**Background**

Contract sprayers and larger farms treat fields that are too wet, steep or small for a tractor. They need an agricultural spraying drone, a hexacopter with a 16 L tank, that two people can carry from a pickup, set up, fill and fly. About 1,000 will be built a year.

**Goals**

- Carry 16 L (16 kg) of spray liquid.
- Fly for 7 minutes from take-off with a full tank, and land with 30% of the charge left. A loaded hover should draw no more than 4.7 kW.
- Lift at least 1.8 times its take-off weight.
- Spray at least 2 L/min at 3 bar.
- Show the pilot the view ahead and sense obstacles in front.
- Let the battery be changed by hand, and the tank be filled from a 50 mm hose with the battery in place.

**Constraints**

- Battery: the customers' existing hard-cased pack, 44.4 V, 22 Ah, 168 x 238 x 116 mm, 6 kg.
- Mass with battery and empty tank: 28 kg at most.
- Span over the turning rotors: 2.7 m at most. Packed for transport: 1.2 m across at most. Height: 700 mm at most.
- Spray tips: at least 250 mm above the ground when landed, and at least 250 mm below the rotor blades.
- Landed askew, it must bear its full weight on one side. A spray tip must stand a 20 N knock from the side.
- Environment: drifting spray, fertiliser, dust, rain and rinsing with water.
- The maker assembles aircraft and buys from the usual regional trades: machining, sheet metal, casting, forging, extrusion, printing, plastic and rubber moulding, textiles and electronics. None of them laminates carbon fibre.

The designer's answer:

**What the aircraft has to lift**

The pack weighs 6 kg and the liquid 16 kg. With the battery, the parts weigh 25 kg, so I size the flying parts for 41 kg at take-off: 402 N, or 67 N per rotor in hover. Leads and hoses bring it to about 42 kg, which adds 2% to these loads and 4% to the power. I size arms, folds and body for 147 N per rotor; full thrust is 156 N, which adds 6% to their moments and stresses below.

**Rotors between the span limit and the battery**

Large rotors save power. A 30 inch propeller needs 2.5 N m at 2,650 rpm for 67 N. Six take 6 x 2.5 x 277 rad/s = 4.2 kW at the shafts; at 84% drive efficiency that is 5.0 kW, or 112 A. Seven minutes then use 13 Ah of the 22.

With 24 inch propellers the current rises by 30/24 to 140 A and only 26% of the charge is left. With 36 inch ones and a 50 mm tip gap, the span is 2,840 mm. At 30 inch, the rotors stand 815 mm from the centre with 53 mm between tips, and the span is 2,392 mm.

Each rotor is a direct-drive outrunner, 100 rpm/V, rated at 2.6 N m with a 6.5 N m peak. Hover at 42 kg asks 2.56 N m, so the windings' heat has to be measured. Full thrust stays within 5.9 N m and 4,060 rpm. All six at full thrust would need about 400 A, so the flight controller caps the total at 300 A, the ten-second limit of plug and leads. Two sealed 6901 bearings carry each 12 mm shaft.

**Packing 2.4 m into 1.2 m**

Fixed arms with folded blades would still measure about 1,720 mm over the pods. Each arm therefore folds sideways through 116 degrees about a vertical pin 360 mm out, and snaps into a clip on its neighbour. Each rotor then lies 494 mm from the centre, and the bundle is about 1,080 mm across.

The fold carries 147 N x 0.455 m = 67 N m. A cross-pin latch is quick, but 0.1 mm of play at the 33 mm pin offset becomes 1.4 mm at the rotor. I use two half cones of 4 degrees that a screwed sleeve, M48 x 3, wedges together. This leaves no play, and the shallow cone locks itself; an O-ring brakes the sleeve. The price is twelve turns per arm. The three fold parts are moulded in PA6-GF30, with the threads turned afterwards.

**Arms and the body they pull on**

Without carbon fibre to hand, the outer arm is 6061 tube, 40 x 1.2 mm. At its inner screw holes the moment is 147 N x 0.397 m = 58 N m, or 48 MPa on the net section against a yield of 276 MPa. The holes' edges see three times as much: about 150 MPa at full thrust, and 66 in hover, below the fatigue strength of 97. The inner arm is an octagonal extrusion, 35 mm across flats, so it cannot turn in its clamp. Where it leaves the clamp it sees 97 N m, about 50 MPa.

A single 4 mm plate of 7075 would take that bending over the 76 mm width at an arm with about 480 MPa, close to its yield. Two 2 mm plates of 7075, 46 mm apart, take it as a push and a pull: 100 N m / 48 mm = 2.1 kN. They are laser-cut. Between them sit six extruded, slit clamps, each placed by three dowels.

**Tank, battery and legs as one stack**

A battery on top of the hull would bring the height to about 727 mm and lay its current over the compass. It goes between tank and hull instead, on a tray on the tank. Lifted 5 mm over a moulded stop, it slides out forward once its plug is pulled and two straps are open.

The tank is rotomoulded HDPE, which suits this volume and a hollow shape with a battery bay, a funnel-shaped sump and a rear hump. The filler in the hump has a clear bore of 64 mm and tilts up and aft, away from the pack. Threaded bosses are spin-welded in, and the tank hangs from clamps on the four legs.

The legs are 18 mm aluminium extrusions leaning out 20 degrees, with an inner rib for screw threads. With all the weight on one skid, each leg carries 201 N; its sideways part, 69 N, acts 349 mm below the tank clamp. That is 24 N m, or about 80 MPa; without the tank's support, about 100 MPa at the socket, against 276. Rungs and moulded tees tie the legs in pairs, and die-cast sockets fix them to the lower plate.

**Getting the liquid under the rotors**

Liquid runs from the sump through a strainer and flowmeter to two diaphragm pumps, each feeding the two nozzles on its own side. Four size 015 tips pass 2.4 L/min at 3 bar, so a tank lasts 6.7 minutes.

The nozzles hang under the middle and rear rotors, behind the camera and radar. A drop tube puts each tip 301 mm above the ground and about 275 mm below the blades' lowest edges. A 20 N knock at the tip bends the tube with 2.8 N m where it leaves its mount, about 17 MPa.

**Current, heat and the compass**

The speed controllers sit in die-cast pods under the motors, bonded to finned covers in the downwash. One 10 mm sleeved loom runs inside each arm, with three slack turns in the outer tube for the fold. Its plug passes every hole on the way. Hoses run outside, under the arms.

A single lead with 112 A, 75 mm from the compass, would give 300 µT, many times the earth's field. The battery leads are therefore taped together and change sides under the distribution board. The compass stands on a shelf above the centre, where the six motor circuits cancel.

**Keeping spray out**

Canopy and lower shell are moulded in ASA, with foam tape at their joint, rubber boots round the arms and slit grommets round the leads. A membrane vent lets the barometer feel the outside pressure. Pods and motors drain.

**Building and servicing it**

1. Clamps, board, camera, shell and leg sockets go on the lower plate.
2. Each pair of legs, already joined by its rungs and skid, is screwed into those sockets. The tank comes in from the front, and the leg clamps slide to meet its bosses.
3. The arms, complete with pods, push through their boots to a stop. Their plugs and clamp bolts are reached before the upper plate closes the body.
4. Centre plate, avionics, canopy, hoses, propellers and battery follow.

For service, six canopy screws and six centre-plate screws open the way to the motor plugs, once the signal leads are unplugged. The strainer cap unscrews by hand for rinsing and draining.

**Check against the brief**

- 16 L: met, with about 5% to spare.
- 7 minutes with 30% left: met by calculation, with about 38% left at 42 kg.
- Hover draw of 4.7 kW: missed, about 5.2 kW by calculation at 42 kg. Before release it needs larger propellers, and longer arms to keep their tips apart. With 34 inch ones it would draw 4.6 kW and span 2,692 mm, but they ask 2.9 N m of motors rated at 2.6, and with the folds where they are the bundle would be about 1,220 mm across. Stronger motors, the place of the folds and their strength under the longer arms have to be worked out. All this may add only about 0.6 kg before the draw passes 4.7 kW again. Then the first aircraft must be weighed and its draw measured in a hover with a full tank.
- Lift of 1.8 times the weight: not shown. It is about 1.9 at 42 kg, for ten seconds under the 300 A cap at nominal voltage, but under 1.8 once the pack sags below about 42 V; to be tested with a sagging pack. The buyer must say whether its fuse and protection board pass 300 A. If it falls short, the larger propellers must make up the lift.
- Spray rate: met, 2.4 L/min.
- View ahead and obstacle sensing: met, by nose camera and forward radar.
- Battery by hand, 50 mm filling hose: met, with a 64 mm bore.
- Pack size and voltage: met; the stops leave 1.5 mm round the pack.
- 28 kg empty: met, about 26 kg with leads and hoses, or 13 kg for each of two carriers.
- Span 2,392 mm, packed about 1,080 mm with the blades laid inward, height 611 mm: met.
- Tip heights, 301 and 275 mm: met.
- Full weight on one side: the legs hold by calculation; the tees, sockets, lower plate and tank bosses are to be tested, as is a hard landing.
- 20 N knock: drop tube and mount hold by calculation, at 17 of 276 MPa and about 6 of the 100 that damp nylon bears; the glued joints and the bought nozzle body are to be tested.
- Spray, rain, dust, fertiliser and rinsing: to be tested, above all on the open windings and bare stator carriers, which may need a coating.

The weakest spot is the stiffness of the nylon fold. I estimate that it kinks by 1.5 degrees at 147 N, 12 mm at the rotor; a carbon-filled grade would be stiffer, and must replace it if control suffers. The fold's strength, fatigue and creep under up to 71 N m still have to be worked out, then tested. No sensor tells the pilot that a sleeve is loose, so the preflight check must. An arm that folds in flight brings the aircraft down, so before release each fold needs a switch that lets the motors start only when its sleeve is home. This need is missed so far: a sealed switch has to be found that tells a wedged sleeve from one a turn loose, though the mouldings scatter by 1 mm, and its lead needs a way into the hull and an input there. Only the friction of their washers holds the folded blades in transport, so a strap has to be added. There is no wired stop: the pilot disarms by radio, then pulls the plug once the rotors stand still. That plug lies inside the ring of rotors, so the flight controller is set to stop the motors by itself if the radio link is lost on the ground. The model doesn't have the fold switches yet, and still has the 30 inch propellers on the present arms. Nose down, up to about 0.2 L stays in the tank.

design.py (build123d, millimetres) builds the pieces and their assembly, and ends with product, the parts list, where each made piece names the folder of its shop programs. Its other words: bodies: what moves as one, the first standing still; joins: how the copies of a body hold; joints: a tree, each at 0 in the pose drawn; stops: copies that meet at the end of a range; cables: drawn only; order: each copy with the way it comes from, and how far; show: about six seconds of the product at work; carries: the load of its use; yearly: how many are made in a year; spec: the ratings, loads, sizes and flows of such a product; drives: what moves each axis; tools: tool points with their payload; balances: it walks, flies, swims or balances. Part 1 of 4:

FILE: design.py
"""Six-rotor 16 litre crop sprayer with folding arms. The nose points to -y."""

import math
from functools import cache

from build123d import *


# ---- Layout
ROTOR_R, ARM_Z, ARM_COUNT = 815, 527, 6
FOLD_R, PIN_Y, FOLD_ANGLE = 360, -33, 116
NOZZLE_ARMS = (0, 1, 2, 3)  # the middle and the rear pair
PITCH = {3: 0.5, 4: 0.7, 5: 0.8, 6: 1.0}
CLEAR = {3: 3.4, 4: 4.5, 5: 5.5, 6: 6.6}

# ---- Body
PLATE_T, DECK_T, DECK_GAP = 3, 2, 46
LOWER_Z, UPPER_Z = ARM_Z - DECK_GAP / 2 - DECK_T, ARM_Z + DECK_GAP / 2
FLOOR_Z, DECK_Z = LOWER_Z + DECK_T, UPPER_Z + DECK_T
PLATE_R, PLATE_LOBE, LOWER_WAIST, UPPER_WAIST, PLATE_CORNER = 159, 38, 161, 152, 6
HATCH_R, HATCH_GAP, HATCH_POST_R = 76, 1, 64
HATCH_SLOT, HATCH_SLOT_AT = (12, 26), (40, 17)
POSTS = [(s * x, y) for x, y in ((35, -140), (100, -102), (35, 140)) for s in (1, -1)]
LEAD_WAY_D, TAIL_WAY, SIDE_WAY, RADAR_WAY, WAY_D = 104, (0, 132), (98, 17), (84, -36), 14  # openings for cables
HULL = [(56, -182), (63, -162.5), (122, -128), (152, -88), (172, -42), (172, 42), (152, 88), (122, 128), (63, 162.5), (50, 176)]
HULL_R, WALL, HULL_DRAFT, HULL_PLAY = 172, 2.5, 1.5, 1.4
SKIRT_Z, SHELL_TOP, SHELL_Z, SHELL_CHAMFER = 548, 554, 484, 9
CHEEK = [(-164, SKIRT_Z), (-177, 531)]
ROOF = {  # y: crown, hood edge, groove, haunch and eave, each as (x, z)
    -186: [(0, 570), (40, 569), (54, 567), (80, 563), (180, 540)],
    -140: [(0, 587), (44, 585), (60, 577), (84, 579), (180, 548)],
    -75: [(0, 605), (52, 602), (68, 591), (98, 595), (180, 560)],
    -20: [(0, 611), (56, 607), (72, 596), (106, 591), (180, 563)],
    35: [(0, 608), (54, 604), (70, 595), (100, 603), (180, 562)],
    110: [(0, 593), (46, 590), (62, 583), (90, 589), (180, 552)],
    180: [(0, 570), (38, 569), (52, 566), (80, 563), (180, 540)],
}
WELL_D, WELL_WALL, SEAL_WASHER = 8, 2, (3.2, 7, 0.5)
LOUVRES, LOUVRE_STEP, LOUVRE_W = 7, 10, 2.4
SOCKET_WAY, SOCKET_WAY_R, GROMMET_AT, GROMMET_D = (46, 42), 7, (102, 0), 46
FOAM_SQUEEZE, HULL_TAPE, CAMERA_TAPE, LEG_SEAL = 0.3, (5, 2), (8, 3), (4, 2)  # closed-cell foam: width and free thickness
CAMERA, CAMERA_Y, CAMERA_Z, CAMERA_GAP, LAMP_X = (100, 29, 40), -160, 543, 1.8, 35
BRACKET_T, BRACKET_W, BRACKET_FOOT, BRACKET_TOP, BRACKET_HOLES = 2.5, 44, 26, 44, 13
BRACKET_FOOT_HOLE, BRACKET_TOP_HOLE = 18, 36
BOARD_R, BOARD_SIDE, BOARD_T, BOARD_LIFT = 60, 66, 2, 10  # the motor plugs lie under the hatch
LEAD_D, LEAD_HOLE, LEAD_Y, PLUG_NOSE, PLUG_WALL = 8.5, 6.5, 7, 5, 1.2
XT90, XT90_GRIP, XT90_HOLE, XT90_SLOT = (27, 21, 10.5), 12, 3.8, (1.4, 0.6)  # XT90PW
XT90_PINS, XT90_LEGS = (24.6, 10.9), (15.2, 18.9)  # its pins and its anchor legs: behind the mouth, and apart
BOARD_Z = FLOOR_Z + BOARD_LIFT
MODULE_X, MODULE_W, HUB_Y, PUCK_D = 95, 30, -112, 40  # avionics on the upper plate
SHELF_POST, SHELF_LIFT, SHELF_RIM = (28, 44), 35, 5
SHELF_Z = DECK_Z + SHELF_LIFT
AUTOPILOT, BUS_HUB, SIGNAL_PLUG, PORT_Z = (48, 72, 16), (36, 38, 14), (5, 6, 4.4), 8
OUTLET_R, OUTLET_ANGLES, XT30, XT30_PINS = 48, (30, 150, -30), (5.2, 10.2, 16), 5  # XT30 outlets: two pumps and the power module
VENT_AT, VENT_THREAD, VENT_GASKET = (-124, -12), (32, 1.5, 12), (32, 40, 1.5)  # M32 x 1.5

# ---- Arms
ARM_AF, ARM_CHAMFER, ARM_CORNER, ARM_WALL, ARM_RIB = 35, 9, 3, 1.5, (8, 3)
ARM_START, CLAMP_R, CLAMP_END = 110, (118, 152), 5
CLAMP_SCREW_Y, CLAMP_BOLT_Y, CLAMP_BOSS, CLAMP_WALL, CLAMP_SLIT = -17, 23, 9, 3, 3
CLAMP_EAR, CLAMP_STEP, KEY_WAY = 14, 8.5, 5.5  # the top of the free jaw, the step of the upper plate's screws, and the key's hole over each clamp bolt
CLAMP_PLAY, CLAMP_LEAD, DOWEL, DOWEL_HOLE, ARM_STOP_D = 0.15, 0.8, (4, 8), 4.15, 6
BOOT_WALL, BOOT_FLANGE, BOOT_LENGTH, BOOT_GRIP = 2.5, 26, 9, 0.9
TUBE_D, TUBE_WALL, LOOM_D = 40, 1.2, 10
LINER_D, LINER_BORE, LINER_L = TUBE_D - 2 * TUBE_WALL - 0.3, 30, 16  # bonded into each end of the tube
SLACK_COIL = (12.5, 452, 90)  # radius, start and lead of the loom in the tube
# The fold, measured from the hinge pin along the arm
ROOT_MOUTH, ROOT_FLOOR, ROOT_BACK, ROOT_SEAT, ROOT_WALL = -76, -14, -10.5, 12, 3.4
ROOT_SCREWS, ROOT_PAD, ROOT_DECK, ROOT_EAR, GUSSET_END = (-56, -27), 22.5, (20, 23.5), 28, -46
LOCK_DRAW, TONGUE_PLAY, SCARF_RAMP, SCARF_WEB = 2, 0.05, 5, (6.5, 3.2)  # the way left to the sleeve once its cone bears, and the joint under it
ROOT_FACE = ROOT_SEAT - LOCK_DRAW
ROOT_PLAN = [(ROOT_FLOOR + 0.4, -44), (6, -44), (ROOT_FACE + 0.2, -38), (ROOT_FACE + 0.2, 27), (19, 34), (8, 48), (-2, 42), (ROOT_FLOOR - 0.4, 42)]
LAND_D, CONE_D, SCARF_END, FOLD_BORE, PIN_D, PIN_BOSS = 48, 52.8, 46, 28, 8, 18
KNUCKLE_FLOOR, KNUCKLE_RIB, KNUCKLE_WEB, NOTCH_R, LOOM_BEVEL = SCARF_END + 4, 4.5, 8.5, 3, 1.5
KNUCKLE_SCREW = KNUCKLE_FLOOR + LINER_L / 2
LOCK_THREAD, LOCK_PITCH, LOCK_TRAVEL = (70, 86), 3, 36  # M48 x 3
LOCK_RING, RING_GROOVE = (43.5, 2.5), (62.5, 3.15, 44)  # an O-ring, squeezed by 16%, brakes the sleeve; its groove's start, width and floor
SLEEVE_D, SLEEVE_END_D, SLEEVE_RIBS, SLEEVE_RIB = 58.5, 53.5, 24, (6, 50)
CLIP_Y, CLIP_T, CLIP_W, CLIP_WALL, CLIP_MOUTH, CLIP_STEM, CLIP_HOLE, CLIP_KEY = 62, 10, 16, 7.5, 33.6, 49.5, 4.2, 6

# ---- Pods, measured from the rotor axis at the height of the arm
POD_D, POD_TOP, POD_DECK, POD_BOTTOM, POD_WALL, POD_DRAFT = 88, 12, 8.5, -17, 2.5, 1.5
POD_NECK, SADDLE_END, SADDLE_WALL, SADDLE_EAR, SADDLE_GAP = -49, -104, 3, (33, 5), 1
SADDLE_SCREWS, TUBE_END = [(x, y) for x in (-95, -61) for y in (-28, 28)], POD_NECK - 1
SADDLE_KEY = TUBE_END - LINER_L / 2  # a screw that keeps the motor level
COVER_H, COVER_T, COVER_RIM, COVER_CHAMFER, POD_SEAM = 6, 2, 2.6, 1.2, (0.6, 1.6)
COVER_PCD, COVER_BOSS, FINS, FIN_T, FIN_RING, WEEP_R, WEEP_D = 77, 6.4, 24, 1.6, 20, 37, 3.5
LOOM_HOLE, LOOM_Z, LOOM_RISE = 23.5, -3.75, 4.25  # an XT90 plug passes the loom's hole
PHASE_R, PHASE_ANGLE, PHASE_D, PHASE_LEAD, PHASE_PCD = 33.5, 110, 11, 3.3, 4.6  # a bullet plug passes the phase leads' hole
CONTROLLER, BULLET, BULLET_STEP, BULLET_AT = (54, 48, 15), (4, 5.5, 9), 7, (-7, 1.5, 1.5)
FEED_AT, FEED_BLOCK = (22, -14), (10, 7)  # where the loom's cores enter the controller's potting
CARRIER_Z, CARRIER_FLANGE, CARRIER_PCD, CARRIER_LIP = (11, 16, 36), 54, 39, 21.5
STATOR_D, STATOR_BORE = 81, 50  # 81 x 20 stack
SHAFT_D, BEARING_D, BEARING_W, BEARING_Z, INNER_RING = 12, 24, 6, (11, 28), 15.8  # 6901
SHAFT_END, SHAFT_HEAD, SHAFT_GROOVE, SHIM_T = 7.5, (16, 2), (9, 1.15), 0.3  # DIN 6799 size 9
JOURNAL_D, BEARING_SEAT, PRELOAD_GAP = SHAFT_D - 0.02, BEARING_D - 0.01, 1  # M6 grips the outer rings; the shaft slides through the inner ones, and its retaining compound sets under a wave washer's preload
BELL_Z, YOKE_BORE = (14.5, 41.5), 86
CAP_Z, CAP_BOSS, CAP_NOSE = (37, 39.5, 46, 46.5, 47), 46, 15.4
FAN_WAYS, FAN_W, FAN_R, FAN_TOP = 24, 6, 30.5, 45
HUB_T, HUB_BLOCK, HUB_END, HUB_WING, HUB_BORE = 8, (38, 18), 11, (36, 38), 12
HUB_SCREWS = [(x, y) for x in (-12, 12) for y in (-13.5, 13.5)]
PIVOT_X, STRAP_T, BLADE_ROOT, BLADE_RANGE = 33, 3, (22, 8), 105.9
BLADE_BORE, BLADE_WASHER, BLADE_SPRING, SPRING_GAP = 10, (10.2, 20, 1), (10.5, 20, 0.5), 0.8  # DIN 137 M10; the gap leaves it room for the nylon to swell
HUB_TOP, BLADE_STACK = CAP_Z[-1] + HUB_T, SPRING_GAP + BLADE_ROOT[1] + 2 * BLADE_WASHER[2]
BLADE_Z = HUB_TOP + (BLADE_STACK + SPRING_GAP) / 2
BLADE = [  # span from the pivot, nose, tail, thickness, pitch angle, camber in percent of the chord
    (28, 10.5, 10.5, 7.5, 0, 0), (42, 14, 17, 7, 7, 1), (58, 18, 28, 6.3, 12, 3), (72, 20, 39, 5.8, 15, 5), (84, 21, 41, 5.5, 15, 6), (130, 20, 37, 4.7, 14, 6),
    (200, 18, 31, 3.8, 11, 6), (270, 16, 24, 2.9, 9, 6), (338, 13, 17, 2, 7, 6), (348, 8, 14, 1.5, 7, 5),
]
MOUNT_FLANGE, MOUNT_COLLAR, MOUNT_SLEEVE, MOUNT_SEAT, MOUNT_SCREW_X, GASKET_T = (42, 4), (26, 15), (20, 61), 28, 16.5, 1
DROP_D, DROP_WALL, DROP_LENGTH, HOSE_CLIP_R, HOSE_DROP = 14, 1.5, 104, (272, 700), 30

# ---- Landing gear; heights are measured along the legs from the skid
SKID_X, SKID_L, FOOT_R, FOOT_L, LEG_LEAN, LEG_Y = 284, 490, 14, 58, 20, 66
LEG_D, LEG_WALL, LEG_SPAN, RUNG_D, RUNG_AT = 18, 1.5, (10, 510), 14, (135, 320)
LEG_RIB, RUNG_WALL = (6, 3.5), 3  # metal for the screws' threads
EYE_X, EYE_D = 14, 8.4  # the ties on the upper rungs
TEE_WALL, TEE_RUN, TEE_FLOOR, TEE_SCREW_Z, TEE_PAD = 3, 34, 10, 20, 7
RUNG_TEE_H, SKID_TEE_H = 26, 38
SOCKET_START, SOCKET_SCREWS, SOCKET_BORE = 464, (470, 482), 18.25
SOCKET_FLANGE, SOCKET_BOLT = (42, 38, 6), 14
LEG_TOP = (LOWER_Z - FOOT_R) / math.cos(math.radians(LEG_LEAN))
SOCKET_X = SKID_X - LEG_TOP * math.sin(math.radians(LEG_LEAN))
LUG_T, LUG_BOLT, LUG_END, LUG_FACES, LUG_HOLE, LUG_WASHER = 14, 21, 30, (-13, -5), 8.5, (6.4, 12, 1.6)
PINCH_Y, PINCH_END, PINCH_FACES, LUG_SLIT, LUG_PLAY = -17, -22, (-10, 6), 3.2, 5
LUG_AT, PLUG_AT = RUNG_AT[1] + TEE_RUN / 2 + LUG_PLAY + LUG_T / 2, 432

# ---- Tank and what it carries
TANK_WALL, TANK_R, TANK_Z, TANK_CREASE, TANK_KNEE, TANK_TOP = 3, 14, 205, 260, 296, 372
TANK_FRONT, TANK_REAR, TANK_NOSE_LEAN = -187, 234, 4
SUMP_Z, SUMP_FLAT, SUMP_RIM, FLOOR_END, FLOOR_RISE = 191, 20, (76, -131, -18), 70, 6  # a funnel under the front half, where the liquid runs in forward flight
INSERT_FLANGE, INSERT_SIZES = 2.5, {4: (9, 16, 10), 6: (12, 30, 13)}  # for each thread: pilot, weld flange, depth of thread
TRAY_Z, TRAY, TRAY_Y = 350, (180, 276), -22
BATTERY, BATTERY_CORNER, BATTERY_STRAP, STRAP_Y = (168, 238, 116), 14, (25, 1.2), 70
BAY_PLAY, STOP_H, STOP_HORN, STOP_SCREW = 1.5, 4.5, (88, 126, 16), (60, 127.5)
TRAY_SCREWS = [(s * STOP_SCREW[0], TRAY_Y + e * STOP_SCREW[1]) for s in (-1, 1) for e in (-1, 1)]
HUMP_Y, HUMP_TOP, SHOULDER_RISE, FILLER_TILT, FILLER_AT, FILLER_D = (132, 160), 381, 4, 35, (0, 185, 412), 70
OUTLET_AT, OUTLET_D, OUTLET_PORT, DRAIN_THREAD = (0, -42), 22, (28, 8.5), (18, 1.5, -TANK_WALL, 4.5)  # M18 x 1.5
RADAR, RADAR_Z, RADAR_SCREWS, RADAR_PAD = (70, 20, 68), 301, (30, 24), 3
PUMP_X, PUMP_Y, PUMP_Z, PUMP_FEET = 98, -25, 169, [(x, y) for x in (-29, 29) for y in (38, 72)]
PUMP_PLATE, PUMP_PLATE_Y, PUMP_PLATE_SCREWS = (268, 62), 30, [(x, y) for x in (-44, 44) for y in (10, 50)]

X, Y, Z = Vector(1, 0, 0), Vector(0, 1, 0), Vector(0, 0, 1)
UP = (Align.CENTER, Align.CENTER, Align.MIN)
DOWN = (Align.CENTER, Align.CENTER, Align.MAX)
CUT = Mode.SUBTRACT


def polar(r, degrees):
    return r * math.cos(math.radians(degrees)), r * math.sin(math.radians(degrees))


def ring(r, count, first=0):
    return [polar(r, first + 360 * k / count) for k in range(count)]


def both_sides(half):
    return [*half, *((-x, y) for x, y in reversed(half) if x)]


def outline(points, corner=0, on=Plane.XY, inset=0):
    """A closed outline, with rounded corners, as a sketch on a plane."""
    with BuildSketch() as sketch:
        area = sum(a[0] * b[1] - a[1] * b[0] for a, b in zip(points, [*points[1:], points[0]]))
        Polygon(*(points if area > 0 else points[::-1]), align=None)
        if inset:
            offset(amount=-inset, kind=Kind.INTERSECTION)
        if corner:
            fillet(sketch.vertices(), corner)
    return on * sketch.sketch


def turned(profile, axis=Axis.Z, mode=Mode.ADD):
    """Revolves (radius, height) points about Z, or (length, radius) points about X."""
    revolve(outline(profile, on=Plane.XZ), axis, mode=mode)


def rod(start, way, d, length, mode=Mode.ADD):
    with Locations(Plane(origin=start, z_dir=way)):
        Cylinder(d / 2, length, align=UP, mode=mode)


def block(x, y, z, mode=Mode.ADD):
    with Locations((x[0], y[0], z[0])):
        Box(x[1] - x[0], y[1] - y[0], z[1] - z[0], align=Align.MIN, mode=mode)


def hole(at, way, d, depth, tap=False, sink=0):
    return {"at": Vector(at), "way": Vector(way), "d": d, "depth": depth, "tap": tap, "sink": sink}


def drill(holes):
    """Drilled holes. A tapped one is plain at its major diameter, with three pitches of pilot under it."""
    for h in holes:
        r, depth = h["d"] / 2, h["depth"]
        core, end = (r - PITCH[h["d"]] / 2, depth + 3 * PITCH[h["d"]]) if h["tap"] else (r, depth)
        mouth = [(h["sink"] / 2, 0), (r, h["sink"] / 2 - r)] if h["sink"] else [(r, 0)]
        pilot = [(core, depth), (core, end)] if h["tap"] else []
        plane = Plane(origin=h["at"], z_dir=h["way"])
        section = outline([(0, 0), *mouth, (r, depth), *pilot, (0, end + 0.6 * core)], on=Plane.XZ)
        revolve(plane.location * section, Axis(h["at"], h["way"]), mode=CUT)


def octagon(grow=0):
    """The inner arm's section, grown on every face."""
    a = ARM_AF / 2 + grow
    b = ARM_AF / 2 - ARM_CHAMFER + grow * math.tan(math.radians(22.5))
    return [(a, -b), (a, b), (b, a), (-b, a), (-a, b), (-a, -b), (-b, -a), (b, -a)]


def around(points):
    """Points given beside one arm, repeated at all six."""
    return [tuple(Vector(*p).rotate(Axis.Z, 60 * k))[:2] for k in range(ARM_COUNT) for p in points]


# ======================================================================== Body

DOWEL_R, ARM_STOP_R = sum(CLAMP_R) / 2, ARM_START - ARM_STOP_D / 2
CLAMP_ROW = (CLAMP_R[0], CLAMP_R[0] + CLAMP_STEP, CLAMP_R[1] - CLAMP_STEP, CLAMP_R[1])
CLAMP_BOLTS, UPPER_SCREWS = around([(r, CLAMP_BOLT_Y) for r in CLAMP_R]), around([(r, CLAMP_SCREW_Y) for r in CLAMP_ROW])
LOWER_SCREWS = around([(r, y) for r in CLAMP_R for y in (CLAMP_BOLT_Y, CLAMP_SCREW_Y)])
LEG_TOPS = [(s * SOCKET_X, e * LEG_Y) for s in (1, -1) for e in (-1, 1)]
SOCKET_BOLTS = [(x + a * SOCKET_BOLT, y + b * SOCKET_BOLT) for x, y in LEG_TOPS for a in (1, -1) for b in (1, -1)]
UPPER_WAYS = [TAIL_WAY, RADAR_WAY]
LOWER_WAYS = [TAIL_WAY, (SIDE_WAY[0], -SIDE_WAY[1]), SIDE_WAY, (-SIDE_WAY[0], SIDE_WAY[1])]  # status lamp, radar and both pumps
HATCH_POSTS, ARM_STOPS = ring(HATCH_POST_R, 6, 30), ring(ARM_STOP_R, ARM_COUNT)
BRACKET_BOLTS = [(s * BRACKET_HOLES, CAMERA_Y + BRACKET_FOOT_HOLE) for s in (1, -1)]
LOWER_DOWELS, UPPER_DOWELS = around([(DOWEL_R, CLAMP_BOLT_Y), (DOWEL_R, CLAMP_SCREW_Y)]), around([(DOWEL_R, CLAMP_SCREW_Y)])
LOWER_HOLES = {CLEAR[4]: LOWER_SCREWS + SOCKET_BOLTS, CLEAR[3]: POSTS + HATCH_POSTS + ARM_STOPS + BRACKET_BOLTS, DOWEL_HOLE: LOWER_DOWELS}
UPPER_HOLES = {CLEAR[4]: UPPER_SCREWS, KEY_WAY: CLAMP_BOLTS, CLEAR[3]: POSTS, DOWEL_HOLE: UPPER_DOWELS}
SHELF_POSTS = [(s * SHELF_POST[0], e * SHELF_POST[1]) for s in (1, -1) for e in (1, -1)]
HATCH_HOLES, SHELF_HOLES = {CLEAR[3]: HATCH_POSTS + SHELF_POSTS}, {CLEAR[3]: SHELF_POSTS}


def plate(shape, holes, thick):
    with BuildPart() as p:
        extrude(shape, thick)
        for d, places in holes.items():
            with Locations(places):
                Hole(d / 2)
    return p.part


def deck_outline(waist):
    return outline(around([(PLATE_R, -PLATE_LOBE), (PLATE_R, PLATE_LOBE), polar(waist, 22), polar(waist, 38)]), PLATE_CORNER)


def lower_plate_shape():
    with BuildSketch() as s:
        add(deck_outline(LOWER_WAIST))
        Circle(LEAD_WAY_D / 2, mode=CUT)
        with Locations(LOWER_WAYS):
            Circle(WAY_D / 2, mode=CUT)
    return s.sketch


def upper_plate_shape():
    with BuildSketch() as s:
        add(deck_outline(UPPER_WAIST))
        add(outline(ring(HATCH_R, 12), PLATE_CORNER), mode=CUT)
        with Locations(UPPER_WAYS):
            Circle(WAY_D / 2, mode=CUT)
        with Locations(ring(CLAMP_R[0], ARM_COUNT)):  # the driver's way to the arms' retaining screws
            Circle(4, mode=CUT)
        with Locations(LEG_TOPS):  # and to the leg sockets' screws
            RectangleRounded(2 * SOCKET_BOLT + 9, 2 * SOCKET_BOLT + 9, 5, mode=CUT)
    return s.sketch


def centre_plate_shape():
    with BuildSketch() as s:
        add(outline(ring(HATCH_R - HATCH_GAP, 12), PLATE_CORNER))
        with GridLocations(2 * HATCH_SLOT_AT[0], 2 * HATCH_SLOT_AT[1], 2, 2):
            RectangleRounded(*HATCH_SLOT, 4, mode=CUT)
    return s.sketch


def compass_shelf_shape():
    with BuildSketch() as s:
        Circle(PUCK_D / 2 + 2)
        for at in SHELF_POSTS[:2]:
            SlotCenterPoint((0, 0), at, 2 * SHELF_RIM)
        fillet(s.vertices().filter_by(lambda v: math.hypot(v.X, v.Y) < PUCK_D), 4)
    return s.sketch


def make_lower_plate():
    return plate(lower_plate_shape(), LOWER_HOLES, DECK_T)


def make_upper_plate():
    return plate(upper_plate_shape(), UPPER_HOLES, DECK_T)


def make_centre_plate():
    return plate(centre_plate_shape(), HATCH_HOLES, DECK_T)


def make_compass_shelf():
    """Holds the satellite receiver close under the canopy's crown, on the axis where the fields of the six motor circuits cancel."""
    return plate(compass_shelf_shape(), SHELF_HOLES, DECK_T)


@cache
def canopy_body(inset):
    """The canopy's outer form, or that form shrunk by inset, reaching below the rim."""
    low = CHEEK[-1][1] - 5
    lean = (SKIRT_Z - low) * math.tan(math.radians(HULL_DRAFT))
    with BuildPart() as p:
        sections = [outline([(-180, 500), (180, 500), *both_sides([(x, z - 1.1 * inset) for x, z in row[::-1]])], on=Plane.XZ.offset(-y)) for y, row in ROOF.items()]
        loft(sections, ruled=True)
        extrude(outline(both_sides(HULL), on=Plane.XY.offset(low), inset=inset - lean), 100, taper=HULL_DRAFT, mode=Mode.INTERSECT)
    return p.part


def under_rim(lift=0):
    """All that lies under the canopy's rim, which drops beside the camera."""
    side = [(260, SKIRT_Z), *CHEEK, (-260, CHEEK[-1][1])]
    with BuildPart() as p:
        extrude(outline([*((y, z + lift) for y, z in side), (-260, 440), (260, 440)], on=Plane.YZ), 260, both=True)
    return p.part


def well(z, height, grow=0):
    """Half section of a screw well whose floor is at z, with 1 degree of draft."""
    r = WELL_D / 2 + grow
    return [(0, z), (r, z), (r + abs(height) * math.tan(math.radians(1)), z + height), (0, z + height)]


def pegs(profile, places):
    with BuildPart() as p:
        for x, y in places:
            revolve(Pos(x, y) * outline(profile, on=Plane.XZ), Axis((x, y, 0), Z))
    return p.part


def window(half_width, z, to):
    """A notch with drafted sides whose closed end is at z."""
    wide = half_width + abs(to - z) * math.tan(math.radians(1))
    return [(-half_width, z), (half_width, z), (wide, to), (-wide, to)]


def camera_notch():
    with BuildPart() as p:
        extrude(outline(window(CAMERA[0] / 2 + CAMERA_GAP, CAMERA_Z + CAMERA[2] / 2 + CAMERA_GAP, 520), on=Plane.XZ.offset(170)), 20)
    return p.part


@cache
def make_canopy():
    with BuildPart() as room:
        add(canopy_body(WALL))
        add(pegs(well(DECK_Z, 70, WELL_WALL), POSTS), mode=CUT)
    with BuildPart() as p:
        add(canopy_body(0))
        add(under_rim(), mode=CUT)
        add(room.part, mode=CUT)
        add(pegs(well(DECK_Z + WELL_WALL, 70), POSTS), mode=CUT)
        for at in POSTS:
            rod((*at, DECK_Z - 1), Z, CLEAR[3], 5, CUT)
        add(camera_notch(), mode=CUT)
    return p.part


@cache
def shell_body(inset, past=0):
    """The lower shell's outer form, or that form shrunk by inset and run past the rim."""
    slope, rim = math.tan(math.radians(HULL_DRAFT)), WALL + HULL_PLAY + inset
    knee = SHELL_Z + SHELL_CHAMFER + 0.4 * inset
    side = rim + (SHELL_TOP - knee) * slope
    levels = [(SHELL_Z + inset, side + SHELL_CHAMFER - 0.6 * inset), (knee, side), (SHELL_TOP + past, rim - past * slope)]
    with BuildPart() as p:
        loft([outline(both_sides(HULL), on=Plane.XY.offset(z), inset=d) for z, d in levels], ruled=True)
    return p.part


def boot_seat(grow=0):
    """The notch that a boot fills: the lower half of its collar, open upward."""
    (a, b), top = octagon(BOOT_WALL + grow)[1], SHELL_TOP - ARM_Z
    return [(-b, -a), (b, -a), (a, -b), (a + 1, top), (-a - 1, top), (-a, -b)]


CAMERA_SILL, COLLAR_TOP = CAMERA_Z - CAMERA[2] / 2 - CAMERA_GAP, LOWER_Z - (1 - FOAM_SQUEEZE) * LEG_SEAL[1]
COLLARS = [(x + math.copysign(1, x), y) for x, y in LEG_TOPS]


def collar_plan(grow):
    with BuildSketch() as s:
        RectangleRounded(SOCKET_WAY[0] + 2 * grow, SOCKET_WAY[1] + 2 * grow, SOCKET_WAY_R + grow)
    return s.sketch


def collars(grow, bottom):
    """The four windows for the leg sockets, grown all round, from their collars' rims down."""
    with BuildPart() as p:
        for at in COLLARS:
            extrude(Pos(*at, COLLAR_TOP) * collar_plan(grow), bottom - COLLAR_TOP, taper=-1)
    return p.part


def shell_notches():
    """The seats of the six boots, and the camera's window."""
    with BuildPart() as p:
        for place in ARMS:
            extrude(place * outline(boot_seat(), on=Plane.YZ.offset(HULL_R - 10)), 14)
        extrude(outline(window(CAMERA[0] / 2 + CAMERA_GAP, CAMERA_SILL, SHELL_TOP + 1), on=Plane.XZ.offset(168)), 20)
    return p.part


@cache
def make_lower_shell():
    nose = HULL[0][1] + WALL + HULL_PLAY
    with BuildPart() as p:
        add(shell_body(0))
        for k in range(LOUVRES):  # ribs under the camera
            x, foot = (k - (LOUVRES - 1) / 2) * LOUVRE_STEP, SHELL_Z + SHELL_CHAMFER
            levels = ((foot, -3, LOUVRE_W / 2 - 0.4), (foot + 3, 0.2, LOUVRE_W / 2 - 0.35), (CAMERA_SILL, 1.2, LOUVRE_W / 2))
            loft([outline([(x - w, nose - out), (x + w, nose - out), (x + w, nose + 4), (x - w, nose + 4)], on=Plane.XY.offset(z)) for z, out, w in levels], ruled=True)
        add(shell_body(WALL, 2), mode=CUT)
        add(pegs(well(LOWER_Z, SHELL_Z + 1 - LOWER_Z, WELL_WALL), POSTS))
        add(pegs(well(LOWER_Z - WELL_WALL, -20), POSTS), mode=CUT)
        for at in POSTS:
            rod((*at, LOWER_Z + 1), -Z, CLEAR[3], 5, CUT)
        add(collars(WALL, SHELL_Z + 1))  # they press the leg seals against the lower plate
        add(collars(0, SHELL_Z - 1), mode=CUT)
        with BuildSketch(Plane.XY.offset(SHELL_Z - 1)):
            with Locations(GROMMET_AT):
                Circle(GROMMET_D / 2)
            with Locations(VENT_AT):
                Circle(VENT_THREAD[0] / 2 + 0.2)
            with Locations(TAIL_WAY, LOWER_WAYS[-1]):
                Circle(WAY_D / 2)
        extrude(amount=WALL + 2, mode=CUT)
        add(shell_notches(), mode=CUT)
    return p.part


LEG_SEAL_EDGES = ((WALL - LEG_SEAL[0]) / 2, (WALL + LEG_SEAL[0]) / 2)


def make_leg_seal():
    with BuildPart() as p:
        extrude(collar_plan(LEG_SEAL_EDGES[1]), LEG_SEAL[1])
        extrude(collar_plan(LEG_SEAL_EDGES[0]), LEG_SEAL[1], mode=CUT)
    return p.part


def make_arm_boot():
    """Seals an arm where it leaves the shell; x = 0 is the inside of the shell's wall."""
    with BuildPart() as p:
        extrude(outline([(-BOOT_FLANGE, -BOOT_FLANGE + 2), (BOOT_FLANGE, -BOOT_FLANGE + 2), (BOOT_FLANGE, SHELL_TOP - ARM_Z), (-BOOT_FLANGE, SHELL_TOP - ARM_Z)], 3, Plane.YZ), -2)
        extrude(outline(boot_seat(), on=Plane.YZ), WALL + 0.5)
        extrude(outline(octagon(BOOT_WALL), ARM_CORNER + BOOT_WALL, Plane.YZ), BOOT_LENGTH)
        extrude(outline(octagon(-BOOT_GRIP), ARM_CORNER - BOOT_GRIP, Plane.YZ), 20, both=True, mode=CUT)
        extrude(outline(octagon(0.6), ARM_CORNER + 0.6, Plane.YZ.offset(BOOT_LENGTH)), -3.5, taper=25, mode=CUT)  # a flared mouth for the arm
    return p.part


CLAMP_L, CLAMP_TOP = CLAMP_R[1] - CLAMP_R[0] + 2 * CLAMP_END, ARM_AF / 2 + CLAMP_WALL
CLAMP_SIDES = (CLAMP_SCREW_Y - CLAMP_BOSS / 2, CLAMP_BOLT_Y + CLAMP_BOSS / 2)


def clamp_bore(grow=0):
    return outline(octagon(CLAMP_PLAY + grow), ARM_CORNER + CLAMP_PLAY + grow)


def root_clamp_section(stock=0):
    """Seen along the arm: a sleeve whose closed side reaches both plates. On its slit side only the lower jaw has a foot; the upper jaw ends in a low ear."""
    (left, right), h, (a, b) = CLAMP_SIDES, DECK_GAP / 2, octagon(CLAMP_WALL)[1]
    closed = [(b, a), (left + CLAMP_BOSS + 1, a), (left + CLAMP_BOSS, h), (left, h)]
    foot = [(b + 3, 2 - a), (right - CLAMP_BOSS - 1, -a), (right - CLAMP_BOSS, -h), (right, -h)]
    with BuildSketch() as s:
        add(outline([(right, CLAMP_EAR), (a + b - CLAMP_EAR, CLAMP_EAR), *closed, *((x, -y) for x, y in closed[::-1]), *foot], 0.8))
        add(clamp_bore(-stock), mode=CUT)
    return s.sketch


ROOT_CLAMP_HOLES = [
    *(h for z in (CLAMP_END, CLAMP_L - CLAMP_END) for h in (
        hole((CLAMP_BOLT_Y, CLAMP_EAR, z), -Y, CLEAR[4], CLAMP_EAR - 0.5),
        hole((CLAMP_BOLT_Y, -DECK_GAP / 2, z), Y, 4, DECK_GAP / 2, tap=True),
        hole((CLAMP_SCREW_Y, -DECK_GAP / 2, z), Y, 4, 8, tap=True))),
    *(hole((CLAMP_SCREW_Y, DECK_GAP / 2, r - CLAMP_R[0] + CLAMP_END), -Y, 4, 8, tap=True) for r in CLAMP_ROW),
    hole((0, CLAMP_TOP, CLAMP_END), -Y, CLEAR[3], CLAMP_WALL + 1),
]
ROOT_CLAMP_SEATS = [hole((y, s * DECK_GAP / 2, CLAMP_L / 2), -s * Y, DOWEL[0] - 0.02, DOWEL[1] - 1) for y, s in ((CLAMP_BOLT_Y, -1), (CLAMP_SCREW_Y, -1), (CLAMP_SCREW_Y, 1))]


def make_root_clamp():
    """One block, dowelled to both plates, which take the arm's bending as a push and a pull. Its bore is broached. The clamp bolts bear on the free jaw alone, so they shut it on the arm without bending a plate."""
    with BuildPart() as p:
        extrude(root_clamp_section(), CLAMP_L)
        extrude(Pos(0, 0, CLAMP_L) * clamp_bore(CLAMP_LEAD), -CLAMP_LEAD - 0.1, taper=45, mode=CUT)
        block((0, CLAMP_SIDES[1]), (-CLAMP_SLIT / 2, CLAMP_SLIT / 2), (0, CLAMP_L), CUT)
        drill(ROOT_CLAMP_HOLES + ROOT_CLAMP_SEATS)
    return p.part


def make_camera_bracket():
    """Its foot lies on z = 0, and the camera's back on y = 0."""
    t = BRACKET_T
    with BuildPart() as p:
        with BuildSketch(Plane.YZ) as s:
            Polygon((0, 0), (BRACKET_FOOT, 0), (BRACKET_FOOT, t), (t, t), (t, BRACKET_TOP), (0, BRACKET_TOP), align=None)
            fillet(s.vertices().sort_by_distance((0, 0, 0))[0], 2 * t)
            fillet(s.vertices().sort_by_distance((t, t, 0))[0], t)
        extrude(amount=BRACKET_W / 2, both=True)
        for x in (-BRACKET_HOLES, BRACKET_HOLES):
            rod((x, BRACKET_FOOT_HOLE, 0), Z, CLEAR[3], t, CUT)
            rod((x, 0, BRACKET_TOP_HOLE), Y, CLEAR[3], t, CUT)
    return p.part


BOARD_OUTLINE, OUTLETS = around([(BOARD_R, -BOARD_SIDE / 2), (BOARD_R, BOARD_SIDE / 2)]), [polar(OUTLET_R, angle) for angle in OUTLET_ANGLES]


def socket_feet(behind, apart, mouth=BOARD_R):
    """A motor socket's two pins or its two anchor legs, when it faces +x."""
    return [(mouth - behind, e * apart / 2) for e in (-1, 1)]


def make_power_board():
    with BuildPart() as p:
        extrude(outline(BOARD_OUTLINE), BOARD_T)
        with Locations(HATCH_POSTS):
            Hole(1.6)
        with Locations((0, LEAD_Y), (0, -LEAD_Y)):
            Hole(LEAD_HOLE / 2)
        with Locations(around(socket_feet(*XT90_PINS))):
            Hole(XT90_HOLE / 2)
        with BuildSketch():
            with PolarLocations(0, ARM_COUNT):  # plated slots for the sockets' anchor legs
                with Locations(socket_feet(*XT90_LEGS)):
                    SlotOverall(*XT90_SLOT)
            with Locations([polar(OUTLET_R + e * XT30_PINS / 2, angle) for angle in OUTLET_ANGLES for e in (1, -1)]):
                Circle(0.9)
        extrude(amount=BOARD_T, mode=CUT)
    return p.part


# ======================================================================== Arms and folds

ARM_LENGTH = FOLD_R + ROOT_FLOOR - ARM_START
ARM_HOLES = [
    *(hole((FOLD_R + x - ARM_START, s * ARM_AF / 2, 0), -s * Y, 3, 5, tap=True) for x in ROOT_SCREWS for s in (1, -1)),
    hole((CLAMP_R[0] - ARM_START, 0, ARM_AF / 2), -Z, 3, 5, tap=True),
]


def inner_arm_section():
    """An octagonal extrusion with a screw rib behind each square face."""
    with BuildSketch() as room:
        add(outline(octagon(-ARM_WALL)))
        with PolarLocations(ARM_AF / 2, 4):
            Rectangle(2 * ARM_RIB[1], ARM_RIB[0], mode=CUT)
        fillet(room.vertices(), 0.6)
    with BuildSketch() as s:
        add(outline(octagon(), ARM_CORNER))
        add(room.sketch, mode=CUT)
    return s.sketch


def make_inner_arm():
    with BuildPart() as p:
        extrude(Plane.YZ * inner_arm_section(), ARM_LENGTH)
        drill(ARM_HOLES)
    return p.part


def clip_place():
    """Where a folded neighbour's tube lies beside this arm's fold; x points out of the clip's mouth."""
    folded = Rot(0, 0, 60) * Pos(FOLD_R, PIN_Y) * Rot(0, 0, -FOLD_ANGLE) * Pos(0, -PIN_Y)
    way = X.rotate(Axis.Z, 60 - FOLD_ANGLE)
    centre = folded.position + way * ((CLIP_Y - folded.position.Y) / way.Y)
    return Pos(centre.X - FOLD_R, CLIP_Y) * Rot(0, 0, 150 - FOLD_ANGLE)


CLIP_BOLT, CLIP_BOLT_Z = tuple((clip_place() * Pos(-CLIP_STEM, 0)).position)[:2], ROOT_DECK[1] + 2
ROOT_HOLES = [hole((x, s * ROOT_PAD, 0), -s * Y, CLEAR[3], 6) for x in ROOT_SCREWS for s in (1, -1)]


def pin_hole(half_length, cored):
    """The hinge pin's bore, reamed, or as the two tapered core pins leave it."""
    ends, waist = (PIN_D / 2 - 0.15, PIN_D / 2 - 0.15 - half_length / 100) if cored else (PIN_D / 2, PIN_D / 2)
    return pegs([(0, -half_length), (ends, -half_length), *[(waist, 0)] * cored, (ends, half_length), (0, half_length)], [(0, PIN_Y)])


def fork_room():
    """The drafted room between the fold root's decks."""
    side = [(x, ROOT_DECK[0] + x * math.tan(math.radians(0.55))) for x in (ROOT_BACK, 100)]
    with BuildPart() as p:
        extrude(outline([*side, *((x, -z) for x, z in side[::-1])], on=Plane.XZ), 55, both=True)
    return p.part


def land_r(x):
    """Tongue and knuckle together form a 4 degree cone. The sleeve stops on this cone alone, and presses the two halves together on their flats."""
    return CONE_D / 2 - (CONE_D - LAND_D) / 2 * min(max((x - ROOT_SEAT) / (SCARF_END - ROOT_SEAT), 0), 1)


TONGUE_BORE, TONGUE_END = (42, 43), SCARF_END - TONGUE_PLAY


def scarf_web(y, foot, tip):
    """A drafted web beside the loom that closes a half cone to a D, so that the lift cannot twist it. Its face toward the loom is at y."""
    side, thick, draft = math.copysign(1, y), SCARF_WEB[1], abs(tip - foot) * math.tan(math.radians(0.55))
    with BuildPart() as p:
        extrude(outline([(foot, y), (tip, y + side * draft), (tip, y + side * (thick - draft)), (foot, y + side * thick)]), CONE_D, both=True)
        turned([(foot, 0), (foot, land_r(foot) - 1), (tip, land_r(tip) - 1), (tip, 0)], Axis.X, Mode.INTERSECT)
    return p.part


def make_fold_root(machined=True):
    """The fold's inner half: the arm's socket, two gusseted decks with the hinge's ears, and a tapered half-round tongue for the sleeve."""
    a, b = octagon(ROOT_WALL + 0.1)[1]
    socket = [(a, 0), (a - 0.2, b), (b, a), (-b, a), (0.2 - a, b), (-a, 0), (0.2 - a, -b), (-b, -a), (b, -a), (a - 0.2, -b)]
    with BuildPart() as tongue:
        turned([(ROOT_BACK, 0), (TONGUE_END, 0), (TONGUE_END, LAND_D / 2 - 0.5), (SCARF_END - 2, land_r(SCARF_END - 2)), (ROOT_SEAT, CONE_D / 2), (ROOT_BACK, CONE_D / 2 + 0.22)], Axis.X)
        block((ROOT_BACK, SCARF_END), (-30, 0), (-30, 30), CUT)
    with BuildPart() as hollow:
        turned([(ROOT_BACK, 0), (ROOT_BACK, TONGUE_BORE[0] / 2), (SCARF_END, TONGUE_BORE[1] / 2), (SCARF_END, 0)], Axis.X)
        block((ROOT_BACK, SCARF_END), (-30, 0), (-30, 30), CUT)
    near, edge, (under, over) = ROOT_FLOOR + 1.5, ROOT_PLAN[0][1] + 0.5, ROOT_DECK
    gusset = [(near, edge, under + 0.2), (near, edge + 0.2, over - 0.4), (near, -b - 0.3, over - 0.6), (near, 2.5 - b, a - 1), (near, -b, under - 0.8),
              (GUSSET_END, -b - 4, a - 4.5), (GUSSET_END + 0.5, -b - 3.7, a - 0.4), (GUSSET_END + 0.5, -b, a - 0.4), (GUSSET_END, -b, a - 4.7)]
    with BuildPart() as p:
        extrude(outline(ROOT_PLAN, 1), over, both=True, taper=0.6)
        rod((0, PIN_Y, -ROOT_EAR), Z, PIN_BOSS, 2 * ROOT_EAR)
        add(fork_room(), mode=CUT)
        add(tongue.part)
        extrude(outline(socket, on=Plane.YZ.offset(ROOT_MOUTH)), ROOT_FLOOR - ROOT_MOUTH + 1)
        for s in (1, -1):
            ConvexPolyhedron([(x, y, s * z) for x, y, z in gusset])
            for x in ROOT_SCREWS:
                rod((x, s * ROOT_PAD, 0), -s * Y, 8, 3)
        add(hollow.part, mode=CUT)
        for s in (1, -1):  # flutes that keep the wall even where deck and tongue meet
            extrude(outline([(ROOT_FLOOR + 1, 11.5), (ROOT_FACE - 1, 11.5), (ROOT_FACE - 1, 18), (ROOT_FLOOR + 1, 18)], 2.5, Plane.XY.offset(s * (over + 1))), 2, dir=-s * Z, taper=30, mode=CUT)
        turned([(ROOT_FLOOR, 0), (ROOT_FLOOR, FOLD_BORE / 2), (ROOT_BACK - LOOM_BEVEL, FOLD_BORE / 2), (ROOT_BACK, FOLD_BORE / 2 + LOOM_BEVEL), (ROOT_BACK, 0)], Axis.X, CUT)
        add(scarf_web(SCARF_WEB[0], ROOT_FLOOR, TONGUE_END))
        gaps = ((ROOT_MOUTH, 1.4), (ROOT_MOUTH + 0.7, 0.75), (ROOT_FLOOR, 0.15))  # the adhesive fills the socket's draft
        for (x0, g0), (x1, g1) in zip(gaps, gaps[1:]):
            extrude(outline(octagon(g0), ARM_CORNER + g0, Plane.YZ.offset(x0)), x1 - x0, dir=X, taper=math.degrees(math.atan2(g0 - g1, x1 - x0)), mode=CUT)
        add(pin_hole(ROOT_EAR, not machined), mode=CUT)
        with BuildSketch(Plane.XY.offset(-ROOT_DECK[1])):  # a collar that holds the clip's M4 nut captive
            with Locations(CLIP_BOLT):
                Circle(5.8)
                RegularPolygon(3.6, 6, major_radius=False, mode=CUT)
        extrude(amount=-3)
        rod((*CLIP_BOLT, CLIP_BOLT_Z), -Z, 8.5, 3)
        rod((*CLIP_BOLT, -40), Z, CLEAR[4], 80, CUT)
        with Locations(clip_place() * Pos(CLIP_KEY - 0.2 - CLIP_STEM, 0)):  # notches that keep the stow clip from turning
            Box(12, CLIP_T + 0.2, 80, align=(Align.MIN, Align.CENTER, Align.CENTER), mode=CUT)
        drill(ROOT_HOLES * machined)
    return p.part


KNUCKLE_HOLES = [hole((KNUCKLE_SCREW, 0, s * LAND_D / 2), -s * Z, CLEAR[3], 6, sink=7.2) for s in (1, -1)]
KNUCKLE_H, KNUCKLE_BORE = ROOT_DECK[0] - 0.2, TUBE_D + 0.2
NOTCH_X = ROOT_FACE + 0.5 + NOTCH_R


def scarf_room():
    """What the knuckle leaves free for the fold root's tongue; the step is ramped."""
    with BuildPart() as p:
        extrude(outline([(-70, -8), (NOTCH_X, -8), (NOTCH_X + SCARF_RAMP, 0), (SCARF_END, 0), (SCARF_END, 30), (-70, 30)]), 30, both=True)
    return p.part


def make_fold_knuckle(machined=True):
    """The fold's outer half: hinge lug, the other half of the cone, the lock thread and the tube's socket."""
    inner, outer, back = TUBE_D / 2, LAND_D / 2, -PIN_BOSS / 2
    end, (ring_x, ring_w, ring_d) = LOCK_THREAD[1], RING_GROOVE
    seat = [(KNUCKLE_FLOOR, inner - 0.6), (end, inner - 0.15), (end, outer)]
    if machined:
        seat = [(KNUCKLE_FLOOR, KNUCKLE_BORE / 2), (end - 0.5, KNUCKLE_BORE / 2), (end, KNUCKLE_BORE / 2 + 0.5), (end, outer - 2), (end - 2, outer),
                (ring_x + ring_w, outer), (ring_x + ring_w, ring_d / 2), (ring_x, ring_d / 2), (ring_x, outer)]
    barrel = lambda r: pegs([(0, -KNUCKLE_H), (r - 0.2, -KNUCKLE_H), (r, 0), (r - 0.2, KNUCKLE_H), (0, KNUCKLE_H)], [(0, PIN_Y)])
    with BuildPart() as boss:  # thinner between the ribs, to keep the walls even
        add(barrel(PIN_BOSS / 2 + 0.25))
        block((back + 3, -back - 3), (PIN_Y, 0), (-30, 30), CUT)
        add(barrel(PIN_D / 2 + 3.4))
    with BuildPart() as p:
        turned([(back, 0), (back, CONE_D / 2 - 0.9), (-back, CONE_D / 2 - 0.5), (ROOT_SEAT, CONE_D / 2), (SCARF_END, outer), (SCARF_END, 0)], Axis.X)
        for x in (back, -back - KNUCKLE_RIB):
            extrude(outline([(x, PIN_Y), (x + KNUCKLE_RIB, PIN_Y), (x + KNUCKLE_RIB, -10), (x, -10)]), KNUCKLE_H, both=True, taper=0.6)
        add(boss.part)
        turned([(back - 1, 0), (back - 1, inner + 2 + LOOM_BEVEL), (back + LOOM_BEVEL, inner + 1), (SCARF_END, inner - 0.2), (SCARF_END, 0)], Axis.X, CUT)
        add(scarf_room(), mode=CUT)
        for s in (1, -1):  # notches for the root's decks, rounded where the lift pulls
            extrude(outline([(back - 9, s * KNUCKLE_H), (NOTCH_X, s * KNUCKLE_H), (NOTCH_X + 3, s * 36), (back - 9, s * 36)], NOTCH_R, Plane.XZ), 30, both=True, mode=CUT)
        turned([(SCARF_END, FOLD_BORE / 2 + LOOM_BEVEL), (SCARF_END + LOOM_BEVEL, FOLD_BORE / 2), (KNUCKLE_FLOOR, FOLD_BORE / 2), *seat, (SCARF_END, outer)], Axis.X)
        add(scarf_web(-KNUCKLE_WEB, KNUCKLE_FLOOR, NOTCH_X + SCARF_RAMP))
        add(pin_hole(KNUCKLE_H, not machined), mode=CUT)
        drill(KNUCKLE_HOLES * machined)
    return p.part


SLEEVE_L, SLEEVE_BORE = LOCK_THREAD[1] - ROOT_SEAT, LAND_D + 0.2
SLEEVE_THREAD = LOCK_THREAD[0] + LOCK_DRAW - ROOT_SEAT
SLEEVE_CONE = [(CONE_D / 2 + 0.6, 0), (land_r(ROOT_SEAT + 1), 1), (SLEEVE_BORE / 2, (SCARF_END - ROOT_SEAT) * (CONE_D - SLEEVE_BORE) / (CONE_D - LAND_D))]
SLEEVE_MINOR = LAND_D - 1.082 * LOCK_PITCH


def make_lock_sleeve(machined=True):
    """Along Z from its mouth, which stands clear of the fold root's decks: the mouldings' scatter takes 1 mm of that draw, and the rest is left for wear."""
    outer = lambda z: (SLEEVE_D + (SLEEVE_END_D - SLEEVE_D) * z / SLEEVE_L) / 2
    collar = SLEEVE_RIB[0]
    bore = [(SLEEVE_MINOR / 2 - 0.35, SLEEVE_L), (SLEEVE_MINOR / 2 - 0.12, SLEEVE_THREAD), (SLEEVE_BORE / 2 - 0.5, SLEEVE_THREAD), (SLEEVE_BORE / 2 - 0.2, SCARF_END - ROOT_SEAT), (CONE_D / 2 - 0.2, 0)]
    if machined:
        bore = [(LAND_D / 2, SLEEVE_L), (LAND_D / 2, SLEEVE_THREAD), (SLEEVE_BORE / 2, SLEEVE_THREAD), *SLEEVE_CONE[::-1]]
    with BuildPart() as p:
        turned([(outer(0) + 0.7, 0), (outer(collar) + 0.8, collar), (outer(collar), collar), (outer(SLEEVE_L - 2), SLEEVE_L - 2), (outer(SLEEVE_L) - 0.8, SLEEVE_L), *bore])
        for k in range(SLEEVE_RIBS):
            ends = [outline([(outer(z) - 1.5, -w - 0.6), (outer(z) + 0.7, -w), (outer(z) + 0.7, w), (outer(z) - 1.5, w + 0.6)], on=Plane.XY.offset(z)) for z, w in zip(SLEEVE_RIB, (1.6, 1.1))]
            loft([Rot(0, 0, 360 * k / SLEEVE_RIBS) * end for end in ends], ruled=True)
    return p.part


PIN_HEAD, PIN_SHANK, PIN_GROOVE, PIN_WASHER = (13, 2.5), PIN_D - 0.1, (7, 0.95), (8.4, 16, 1.6)  # DIN 6799 size 7, ISO 7089 M8
PIN_GRIP = 2 * ROOT_EAR + PIN_WASHER[2] + 0.3

PIN_L, PIN_NECK = PIN_GRIP + 3, (PIN_D + 0.07, 6)  # the neck is knurled and pressed into the upper ear


def make_hinge_pin():
    r, groove = PIN_SHANK / 2, PIN_GROOVE[0] / 2
    with BuildPart() as p:
        turned([(0, PIN_HEAD[1]), (PIN_HEAD[0] / 2 - 0.6, PIN_HEAD[1]), (PIN_HEAD[0] / 2, PIN_HEAD[1] - 0.6), (PIN_HEAD[0] / 2, 0),
                (PIN_NECK[0] / 2, 0), (PIN_NECK[0] / 2, 0.5 - PIN_NECK[1]), (r, -PIN_NECK[1]), (r, -PIN_GRIP), (groove, -PIN_GRIP),
                (groove, -PIN_GRIP - PIN_GROOVE[1]), (r, -PIN_GRIP - PIN_GROOVE[1]), (r, 0.5 - PIN_L), (r - 0.5, -PIN_L), (0, -PIN_L)])
    return p.part


def make_stow_clip():
    """A C that holds the 40 mm tube of the folded neighbour against 24 N at the pod, nearly twice its weight. Its stem is cored from both sides, and its foot is squeezed between the fold root's decks."""
    inner, outer, mouth, foot = TUBE_D / 2, TUBE_D / 2 + CLIP_WALL, CLIP_MOUTH / 2, ROOT_DECK[0] + 0.2
    nip, lip = math.sqrt(inner**2 - mouth**2), (23, mouth + 4)
    edge = [(-CLIP_STEM - 5, foot), (CLIP_KEY - CLIP_STEM, foot), (CLIP_KEY - CLIP_STEM, ROOT_DECK[1]), (CLIP_KEY + 8 - CLIP_STEM, ROOT_DECK[1]), (-15, 19)]
    with BuildSketch() as jaws:
        Circle(outer)
        for e in (1, -1):
            add(outline([(x, e * y) for x, y in ((nip - 2, mouth), (nip, mouth), lip, (lip[0] - 1.5, lip[1] + 5.5), (nip, mouth + CLIP_WALL))]))
        Circle(inner, mode=CUT)
        add(outline([(0, -mouth), (nip, -mouth), (lip[0], -lip[1]), (2 * outer, 0), lip, (nip, mouth), (0, mouth)]), mode=CUT)
    with BuildSketch() as stem:
        add(outline([*edge, *((x, -y) for x, y in edge[::-1])]))
        Circle(outer - 1, mode=CUT)
    with BuildSketch() as pockets:
        near, far = CLIP_T / 2 - CLIP_STEM, -outer - 0.5
        add(outline([(near, -5), (far, -5), (far, 5), (near, 5)]))
        for e in (1, -1):
            add(outline([(x, e * y) for x, y in ((near, 7.5), (far + 0.5, 7.5), (far + 4, 16), (near + 8, 19.5), (near + 4, 19.5), (near, 16))]))
    with BuildPart() as p:
        extrude(jaws.sketch, CLIP_W / 2, both=True)
        extrude(stem.sketch, CLIP_T / 2, both=True)
        for e in (1, -1):
            extrude(Pos(0, 0, e * CLIP_T / 2) * pockets.sketch, CLIP_T / 2 - 1.25, dir=-e * Z, taper=2, mode=CUT)
        rod((-CLIP_STEM, -foot, 0), Y, CLIP_HOLE, 2 * foot, CUT)
    return p.part


TUBE_LENGTH = ROTOR_R + TUBE_END - FOLD_R - KNUCKLE_FLOOR
TUBE_HOLES = [hole((x, 0, s * TUBE_D / 2), -s * Z, CLEAR[3], 4) for x, s in ((LINER_L / 2, 1), (LINER_L / 2, -1), (TUBE_LENGTH - LINER_L / 2, -1))]
LINER_HOLES = [hole((0, 0, s * LINER_D / 2), -s * Z, 3, 6, tap=True) for s in (1, -1)]


def tube(d, wall, way, length, holes=()):
    with BuildPart() as p:
        rod((0, 0, 0), way, d, length)
        rod((0, 0, 0), way, d - 2 * wall, length, CUT)
        drill(holes)
    return p.part


def make_outer_arm():
    return tube(TUBE_D, TUBE_WALL, X, TUBE_LENGTH, TUBE_HOLES)


def make_tube_liner():
    """Takes the screws' threads and the clamp's squeeze."""
    r, half = LINER_D / 2, LINER_L / 2
    with BuildPart() as p:
        turned([(-half, LINER_BORE / 2), (half, LINER_BORE / 2), (half, r), (0.6 - half, r), (-half, r - 0.6)], Axis.X)
        drill(LINER_HOLES)
    return p.part


# ======================================================================== Pods, motors and propellers

COVER_SCREWS, CARRIER_SCREWS = ring(COVER_PCD / 2, 4, 45), ring(CARRIER_PCD / 2, 4, 45)
SADDLE_R = TUBE_D / 2 + SADDLE_WALL
COVER_Z, PHASE_AT = POD_BOTTOM - COVER_H, polar(PHASE_R, PHASE_ANGLE)


def pod_plan(z, inset):
    """The pod's round body with the neck toward the arm."""
    with BuildSketch() as s:
        Circle(POD_D / 2 - inset)
        with Locations((POD_NECK + inset, 0)):
            Rectangle(30, 2 * (SADDLE_R - inset), align=(Align.MIN, Align.CENTER))
        fillet(s.vertices(), 2)
    return Pos(0, 0, z) * s.sketch


def pod_lean(z):
    return abs(z) * math.tan(math.radians(POD_DRAFT))


POD_HOLES = [
    hole((POD_NECK - 1, 0, LOOM_Z), X, LOOM_HOLE, 5),
    *(hole((*at, POD_BOTTOM), Z, 3, 7, tap=True) for at in COVER_SCREWS),
]
POD_SEAT_D = CARRIER_FLANGE + 0.04


def make_pod(machined=True):
    """A cup, open below, that houses the speed controller, with the upper half of the 40 mm tube clamp. The stator carrier is bedded on its deck in sealant."""
    low = pod_lean(POD_BOTTOM)
    with BuildPart() as p:
        for z in (POD_TOP, POD_BOTTOM):
            loft([pod_plan(0, 0), pod_plan(z, pod_lean(z))], ruled=True)
        turned([(POD_D / 2 - 0.5, -POD_SEAM[1]), (POD_D / 2 + POD_SEAM[0], 0), (POD_D / 2 - 0.5, POD_SEAM[1])])  # a seam round the parting
        with BuildSketch(Plane.YZ.offset(SADDLE_END)):
            Circle(SADDLE_R)
            add(outline([(-SADDLE_EAR[0], 0), (SADDLE_EAR[0], 0), (SADDLE_EAR[0] - 0.3, SADDLE_EAR[1]), (0.3 - SADDLE_EAR[0], SADDLE_EAR[1])]))
            Rectangle(100, 50, align=(Align.CENTER, Align.MAX), mode=CUT)
        extrude(amount=POD_NECK + 3.5 - SADDLE_END)
        for x, way in ((SADDLE_END, -1), (POD_NECK + 3.5, 1)):  # draft on both ends of the saddle
            z = 0 if way < 0 else POD_TOP
            extrude(outline([(x, z), (x - way * 0.6, SADDLE_R + 1), (x + way, SADDLE_R + 1)], on=Plane.XZ), 40, both=True, mode=CUT)
        with BuildPart(mode=CUT):
            rod((SADDLE_END - 1, 0, 0), X, TUBE_D, POD_NECK - SADDLE_END + 2)
            extrude(outline([(POD_NECK, -25), (POD_NECK, 0), (POD_NECK - 0.6, 25), (POD_NECK + 5, 25), (POD_NECK + 5, -25)], on=Plane.XZ), 30, both=True, mode=CUT)
        with BuildPart(mode=CUT) as room:
            loft([pod_plan(POD_BOTTOM, low + POD_WALL - 0.3), pod_plan(POD_DECK, low + POD_WALL + 0.6)], ruled=True)
            for angle in range(45, 360, 90):  # bosses for the cover's screws, tied to the wall
                with BuildSketch(Plane.XY.offset(POD_DECK).rotated((0, 0, angle))):
                    with Locations((COVER_PCD / 2, 0)):
                        Circle(COVER_BOSS / 2 + 0.3)
                        Rectangle(12, COVER_BOSS + 0.6, align=(Align.MIN, Align.CENTER))
                extrude(amount=POD_BOTTOM - POD_DECK, taper=1, mode=CUT)
            fillet(room.edges().group_by(Axis.Z)[-1], 0.8)
        if machined:
            for at in SADDLE_SCREWS:
                rod((*at, 0), Z, CLEAR[4], SADDLE_EAR[1] + 1, CUT)
            rod((0, 0, CARRIER_Z[0]), Z, POD_SEAT_D, 2, CUT)
            for at, d in [((0, 0), CARRIER_LIP), (PHASE_AT, PHASE_D), *((at, CLEAR[4]) for at in CARRIER_SCREWS)]:
                rod((*at, POD_DECK), Z, d, 5, CUT)
            drill(POD_HOLES)
    return p.part


POD_CLAMP_SPAN = (SADDLE_END, TUBE_END)
POD_CLAMP_HOLES = [*(hole((*at, -SADDLE_GAP), -Z, 4, 8, tap=True) for at in SADDLE_SCREWS), hole((SADDLE_KEY, 0, -SADDLE_R), Z, CLEAR[3], 5)]


def pod_clamp_section():
    with BuildSketch() as s:
        Circle(SADDLE_R)
        with Locations((0, -SADDLE_GAP)):
            Rectangle(2 * SADDLE_EAR[0], 6, align=(Align.CENTER, Align.MAX))
            Rectangle(100, 50, align=(Align.CENTER, Align.MIN), mode=CUT)
        Circle(TUBE_D / 2, mode=CUT)
        fillet(s.vertices(), 0.8)
    return s.sketch


def make_pod_clamp():
    with BuildPart() as p:
        extrude(Plane.YZ.offset(POD_CLAMP_SPAN[0]) * pod_clamp_section(), POD_CLAMP_SPAN[1] - POD_CLAMP_SPAN[0])
        drill(POD_CLAMP_HOLES)
    return p.part


MOUNT_SCREWS = [(-MOUNT_SCREW_X, 0), (MOUNT_SCREW_X, 0)]
COVER_HOLES = [
    *(hole((*at, COVER_Z), Z, CLEAR[3], COVER_H + 1) for at in COVER_SCREWS),
    *(hole((*at, COVER_Z), Z, 3, COVER_H + 1.5, tap=True) for at in MOUNT_SCREWS),
    *(hole((*at, POD_BOTTOM), -Z, WEEP_D, COVER_T + 1) for at in ring(WEEP_R, 4, 180 / FINS)),  # they drain the cup at any tilt
]
